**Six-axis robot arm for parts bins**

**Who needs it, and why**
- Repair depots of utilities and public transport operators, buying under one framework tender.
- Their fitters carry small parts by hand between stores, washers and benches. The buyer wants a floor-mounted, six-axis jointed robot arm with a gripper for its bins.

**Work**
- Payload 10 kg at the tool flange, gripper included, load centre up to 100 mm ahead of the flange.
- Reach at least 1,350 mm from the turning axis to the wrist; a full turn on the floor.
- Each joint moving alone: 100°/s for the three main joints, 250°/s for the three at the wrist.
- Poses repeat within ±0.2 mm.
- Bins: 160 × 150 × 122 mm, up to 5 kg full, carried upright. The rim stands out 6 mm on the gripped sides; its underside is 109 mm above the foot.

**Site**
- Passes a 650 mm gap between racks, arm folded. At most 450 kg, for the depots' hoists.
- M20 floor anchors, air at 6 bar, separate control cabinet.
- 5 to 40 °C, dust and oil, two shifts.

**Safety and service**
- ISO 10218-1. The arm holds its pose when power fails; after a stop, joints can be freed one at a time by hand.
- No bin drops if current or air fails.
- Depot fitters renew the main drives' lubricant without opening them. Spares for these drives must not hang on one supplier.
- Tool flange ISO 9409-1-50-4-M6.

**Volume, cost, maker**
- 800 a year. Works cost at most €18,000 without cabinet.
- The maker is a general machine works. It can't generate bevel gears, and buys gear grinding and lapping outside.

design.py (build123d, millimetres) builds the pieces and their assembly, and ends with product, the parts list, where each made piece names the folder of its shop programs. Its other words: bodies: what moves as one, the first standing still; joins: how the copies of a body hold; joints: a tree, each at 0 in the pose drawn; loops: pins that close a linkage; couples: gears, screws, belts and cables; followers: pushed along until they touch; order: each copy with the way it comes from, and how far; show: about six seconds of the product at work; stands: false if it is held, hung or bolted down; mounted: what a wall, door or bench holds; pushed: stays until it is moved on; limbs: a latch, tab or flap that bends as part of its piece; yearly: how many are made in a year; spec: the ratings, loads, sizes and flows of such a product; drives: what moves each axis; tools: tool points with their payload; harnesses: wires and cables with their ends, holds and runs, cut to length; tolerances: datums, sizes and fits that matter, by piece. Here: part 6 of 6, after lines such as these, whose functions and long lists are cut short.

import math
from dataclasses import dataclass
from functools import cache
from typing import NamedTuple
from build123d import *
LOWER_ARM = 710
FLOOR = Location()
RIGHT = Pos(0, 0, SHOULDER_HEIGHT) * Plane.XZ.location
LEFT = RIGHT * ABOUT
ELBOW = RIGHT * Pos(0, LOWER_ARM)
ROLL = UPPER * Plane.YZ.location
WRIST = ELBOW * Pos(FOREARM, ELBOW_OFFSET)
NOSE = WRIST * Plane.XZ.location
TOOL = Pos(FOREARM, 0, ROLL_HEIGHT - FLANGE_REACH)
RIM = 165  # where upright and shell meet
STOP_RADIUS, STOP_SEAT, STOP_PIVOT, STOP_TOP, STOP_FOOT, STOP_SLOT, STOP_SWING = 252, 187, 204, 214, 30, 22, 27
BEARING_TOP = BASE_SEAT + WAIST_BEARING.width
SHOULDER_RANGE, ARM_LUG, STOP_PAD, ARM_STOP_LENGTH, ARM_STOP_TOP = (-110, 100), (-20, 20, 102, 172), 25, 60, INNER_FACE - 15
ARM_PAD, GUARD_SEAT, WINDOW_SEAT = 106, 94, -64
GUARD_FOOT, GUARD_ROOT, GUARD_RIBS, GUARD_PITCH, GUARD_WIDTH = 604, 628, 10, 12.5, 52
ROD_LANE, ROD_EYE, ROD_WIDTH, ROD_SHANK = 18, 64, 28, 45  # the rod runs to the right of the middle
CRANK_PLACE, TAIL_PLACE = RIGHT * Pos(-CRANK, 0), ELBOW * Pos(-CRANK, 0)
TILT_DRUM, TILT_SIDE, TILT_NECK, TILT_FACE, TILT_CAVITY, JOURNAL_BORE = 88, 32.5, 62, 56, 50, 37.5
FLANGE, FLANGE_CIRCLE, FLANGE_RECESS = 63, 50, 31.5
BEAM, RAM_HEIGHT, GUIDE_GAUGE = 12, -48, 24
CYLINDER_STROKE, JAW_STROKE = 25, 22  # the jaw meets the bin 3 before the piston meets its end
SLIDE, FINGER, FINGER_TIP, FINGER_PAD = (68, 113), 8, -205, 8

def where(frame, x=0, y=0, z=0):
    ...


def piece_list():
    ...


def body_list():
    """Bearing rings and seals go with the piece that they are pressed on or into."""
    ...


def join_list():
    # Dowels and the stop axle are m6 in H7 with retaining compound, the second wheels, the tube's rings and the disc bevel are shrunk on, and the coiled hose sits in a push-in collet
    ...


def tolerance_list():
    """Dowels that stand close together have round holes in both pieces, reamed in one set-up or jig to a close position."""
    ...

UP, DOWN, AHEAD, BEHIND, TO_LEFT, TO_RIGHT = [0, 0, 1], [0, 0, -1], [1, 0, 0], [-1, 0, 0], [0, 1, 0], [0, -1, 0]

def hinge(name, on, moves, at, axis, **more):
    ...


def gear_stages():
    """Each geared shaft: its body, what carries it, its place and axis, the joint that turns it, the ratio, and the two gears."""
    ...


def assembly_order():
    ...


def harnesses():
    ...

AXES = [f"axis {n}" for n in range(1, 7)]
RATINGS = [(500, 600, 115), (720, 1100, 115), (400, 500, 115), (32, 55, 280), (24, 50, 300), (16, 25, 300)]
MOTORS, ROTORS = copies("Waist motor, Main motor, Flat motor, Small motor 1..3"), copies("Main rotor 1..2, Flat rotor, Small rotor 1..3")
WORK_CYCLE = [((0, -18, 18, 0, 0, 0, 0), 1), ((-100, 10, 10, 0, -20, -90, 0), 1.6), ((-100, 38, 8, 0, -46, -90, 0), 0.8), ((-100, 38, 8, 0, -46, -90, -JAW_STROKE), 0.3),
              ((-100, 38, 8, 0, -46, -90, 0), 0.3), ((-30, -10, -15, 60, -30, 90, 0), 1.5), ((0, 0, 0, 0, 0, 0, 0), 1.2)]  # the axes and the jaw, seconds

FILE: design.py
product = {
    "name": "Six-axis industrial robot, 10 kg",
    "yearly": 800,
    "pieces": piece_list(),
    "bodies": body_list(),
    "joins": join_list(),
    "tolerances": tolerance_list(),
    "joints": [
        hinge("axis 1", "base", "stand", where(FLOOR, z=BEARING_TOP), UP, range=[-180, 180]),
        hinge("axis 2", "stand", "lower arm", where(RIGHT), TO_LEFT, range=list(SHOULDER_RANGE)),
        hinge("axis 3", "lower arm", "upper arm", where(ELBOW), TO_LEFT, range=[-60, 60]),
        hinge("axis 4", "upper arm", "forearm", where(ROLL), AHEAD, range=[-200, 200]),
        hinge("axis 5", "forearm", "tilt body", where(WRIST), TO_LEFT, range=[-210, 30]),  # 120 each way from straight; ranges 4 to 6 are the bare wrist's, and the gripper narrows them
        hinge("axis 6", "tilt body", "tool disc", where(NOSE, z=TILT_FACE), DOWN, range=[-200, 200]),
        {"name": "grip", "type": "slide", "on": "tool disc", "moves": "jaw", "at": where(TOOL, SLIDE[0], 0, RAM_HEIGHT), "axis": AHEAD, "range": [-JAW_STROKE, 0]},
        hinge("crank", "stand", "crank", where(LEFT, z=RIM), TO_LEFT),
        hinge("link rod", "crank", "link rod", where(CRANK_PLACE, z=ROD_LANE), TO_LEFT),
        hinge("stop pin", "base", "stop pin", [STOP_RADIUS, 0, STOP_PIVOT], AHEAD, range=[-STOP_SWING, STOP_SWING], holds_by="load"),  # it swings freely, and the peg moves it
        *[hinge(body, on, body, at, axis) for body, on, at, axis, *_ in gear_stages()],
    ],
    "loops": [{"between": ["link rod", "upper arm"], "at": where(TAIL_PLACE, z=ROD_LANE), "axis": TO_LEFT}],
    "couples": [{"follows": body, "drive": drive, "ratio": ratio, "between": gears} for body, _, _, _, drive, ratio, *gears in gear_stages()],
    "limbs": [{"name": "guard", "of": "Cable guard-1", "box": [[60, GUARD_ROOT, -40], [110, LOWER_ARM + 50, 40]], "at": where(RIGHT, GUARD_SEAT + 2, GUARD_ROOT), "axis": TO_RIGHT,
               "range": [0, 30]}],
    "followers": [{"joint": "stop pin", "between": ["Stop pin-1", "Stop peg-1"], "pushed": True}, {"joint": "guard", "between": ["guard", "Elbow housing-1"], "toward": -1}],
    "drives": [
        *[{"joint": axis, "by": [MOTORS[n], ROTORS[n]], "rated": rated, "peak": peak, "speed": speed, "brake": True}
          | ({"with": AXES[n - 1]} if axis in ("axis 3", "axis 6") else {}) for n, (axis, (rated, peak, speed)) in enumerate(zip(AXES, RATINGS))],
        {"joint": "grip", "by": ["Cylinder-1", "Piston rod-1"], "rated": 200, "peak": 295, "speed": 100},
    ],
    "tools": [{"on": "Tool disc-1", "at": where(TOOL), "payload_kg": 10}],
    "harnesses": harnesses(),
    "order": assembly_order(),
    "show": [{"move": dict(zip([*AXES, "grip"], pose)), "seconds": seconds} for pose, seconds in WORK_CYCLE],
    "stands": False,
    "mounted": ["Base-1"],
    "spec": {"grams": 368000, "mates": [["Tool disc-1", f"PCD {FLANGE_CIRCLE}"]]},  # the robot's 360 kg, and 8 kg of gripper and fittings
}
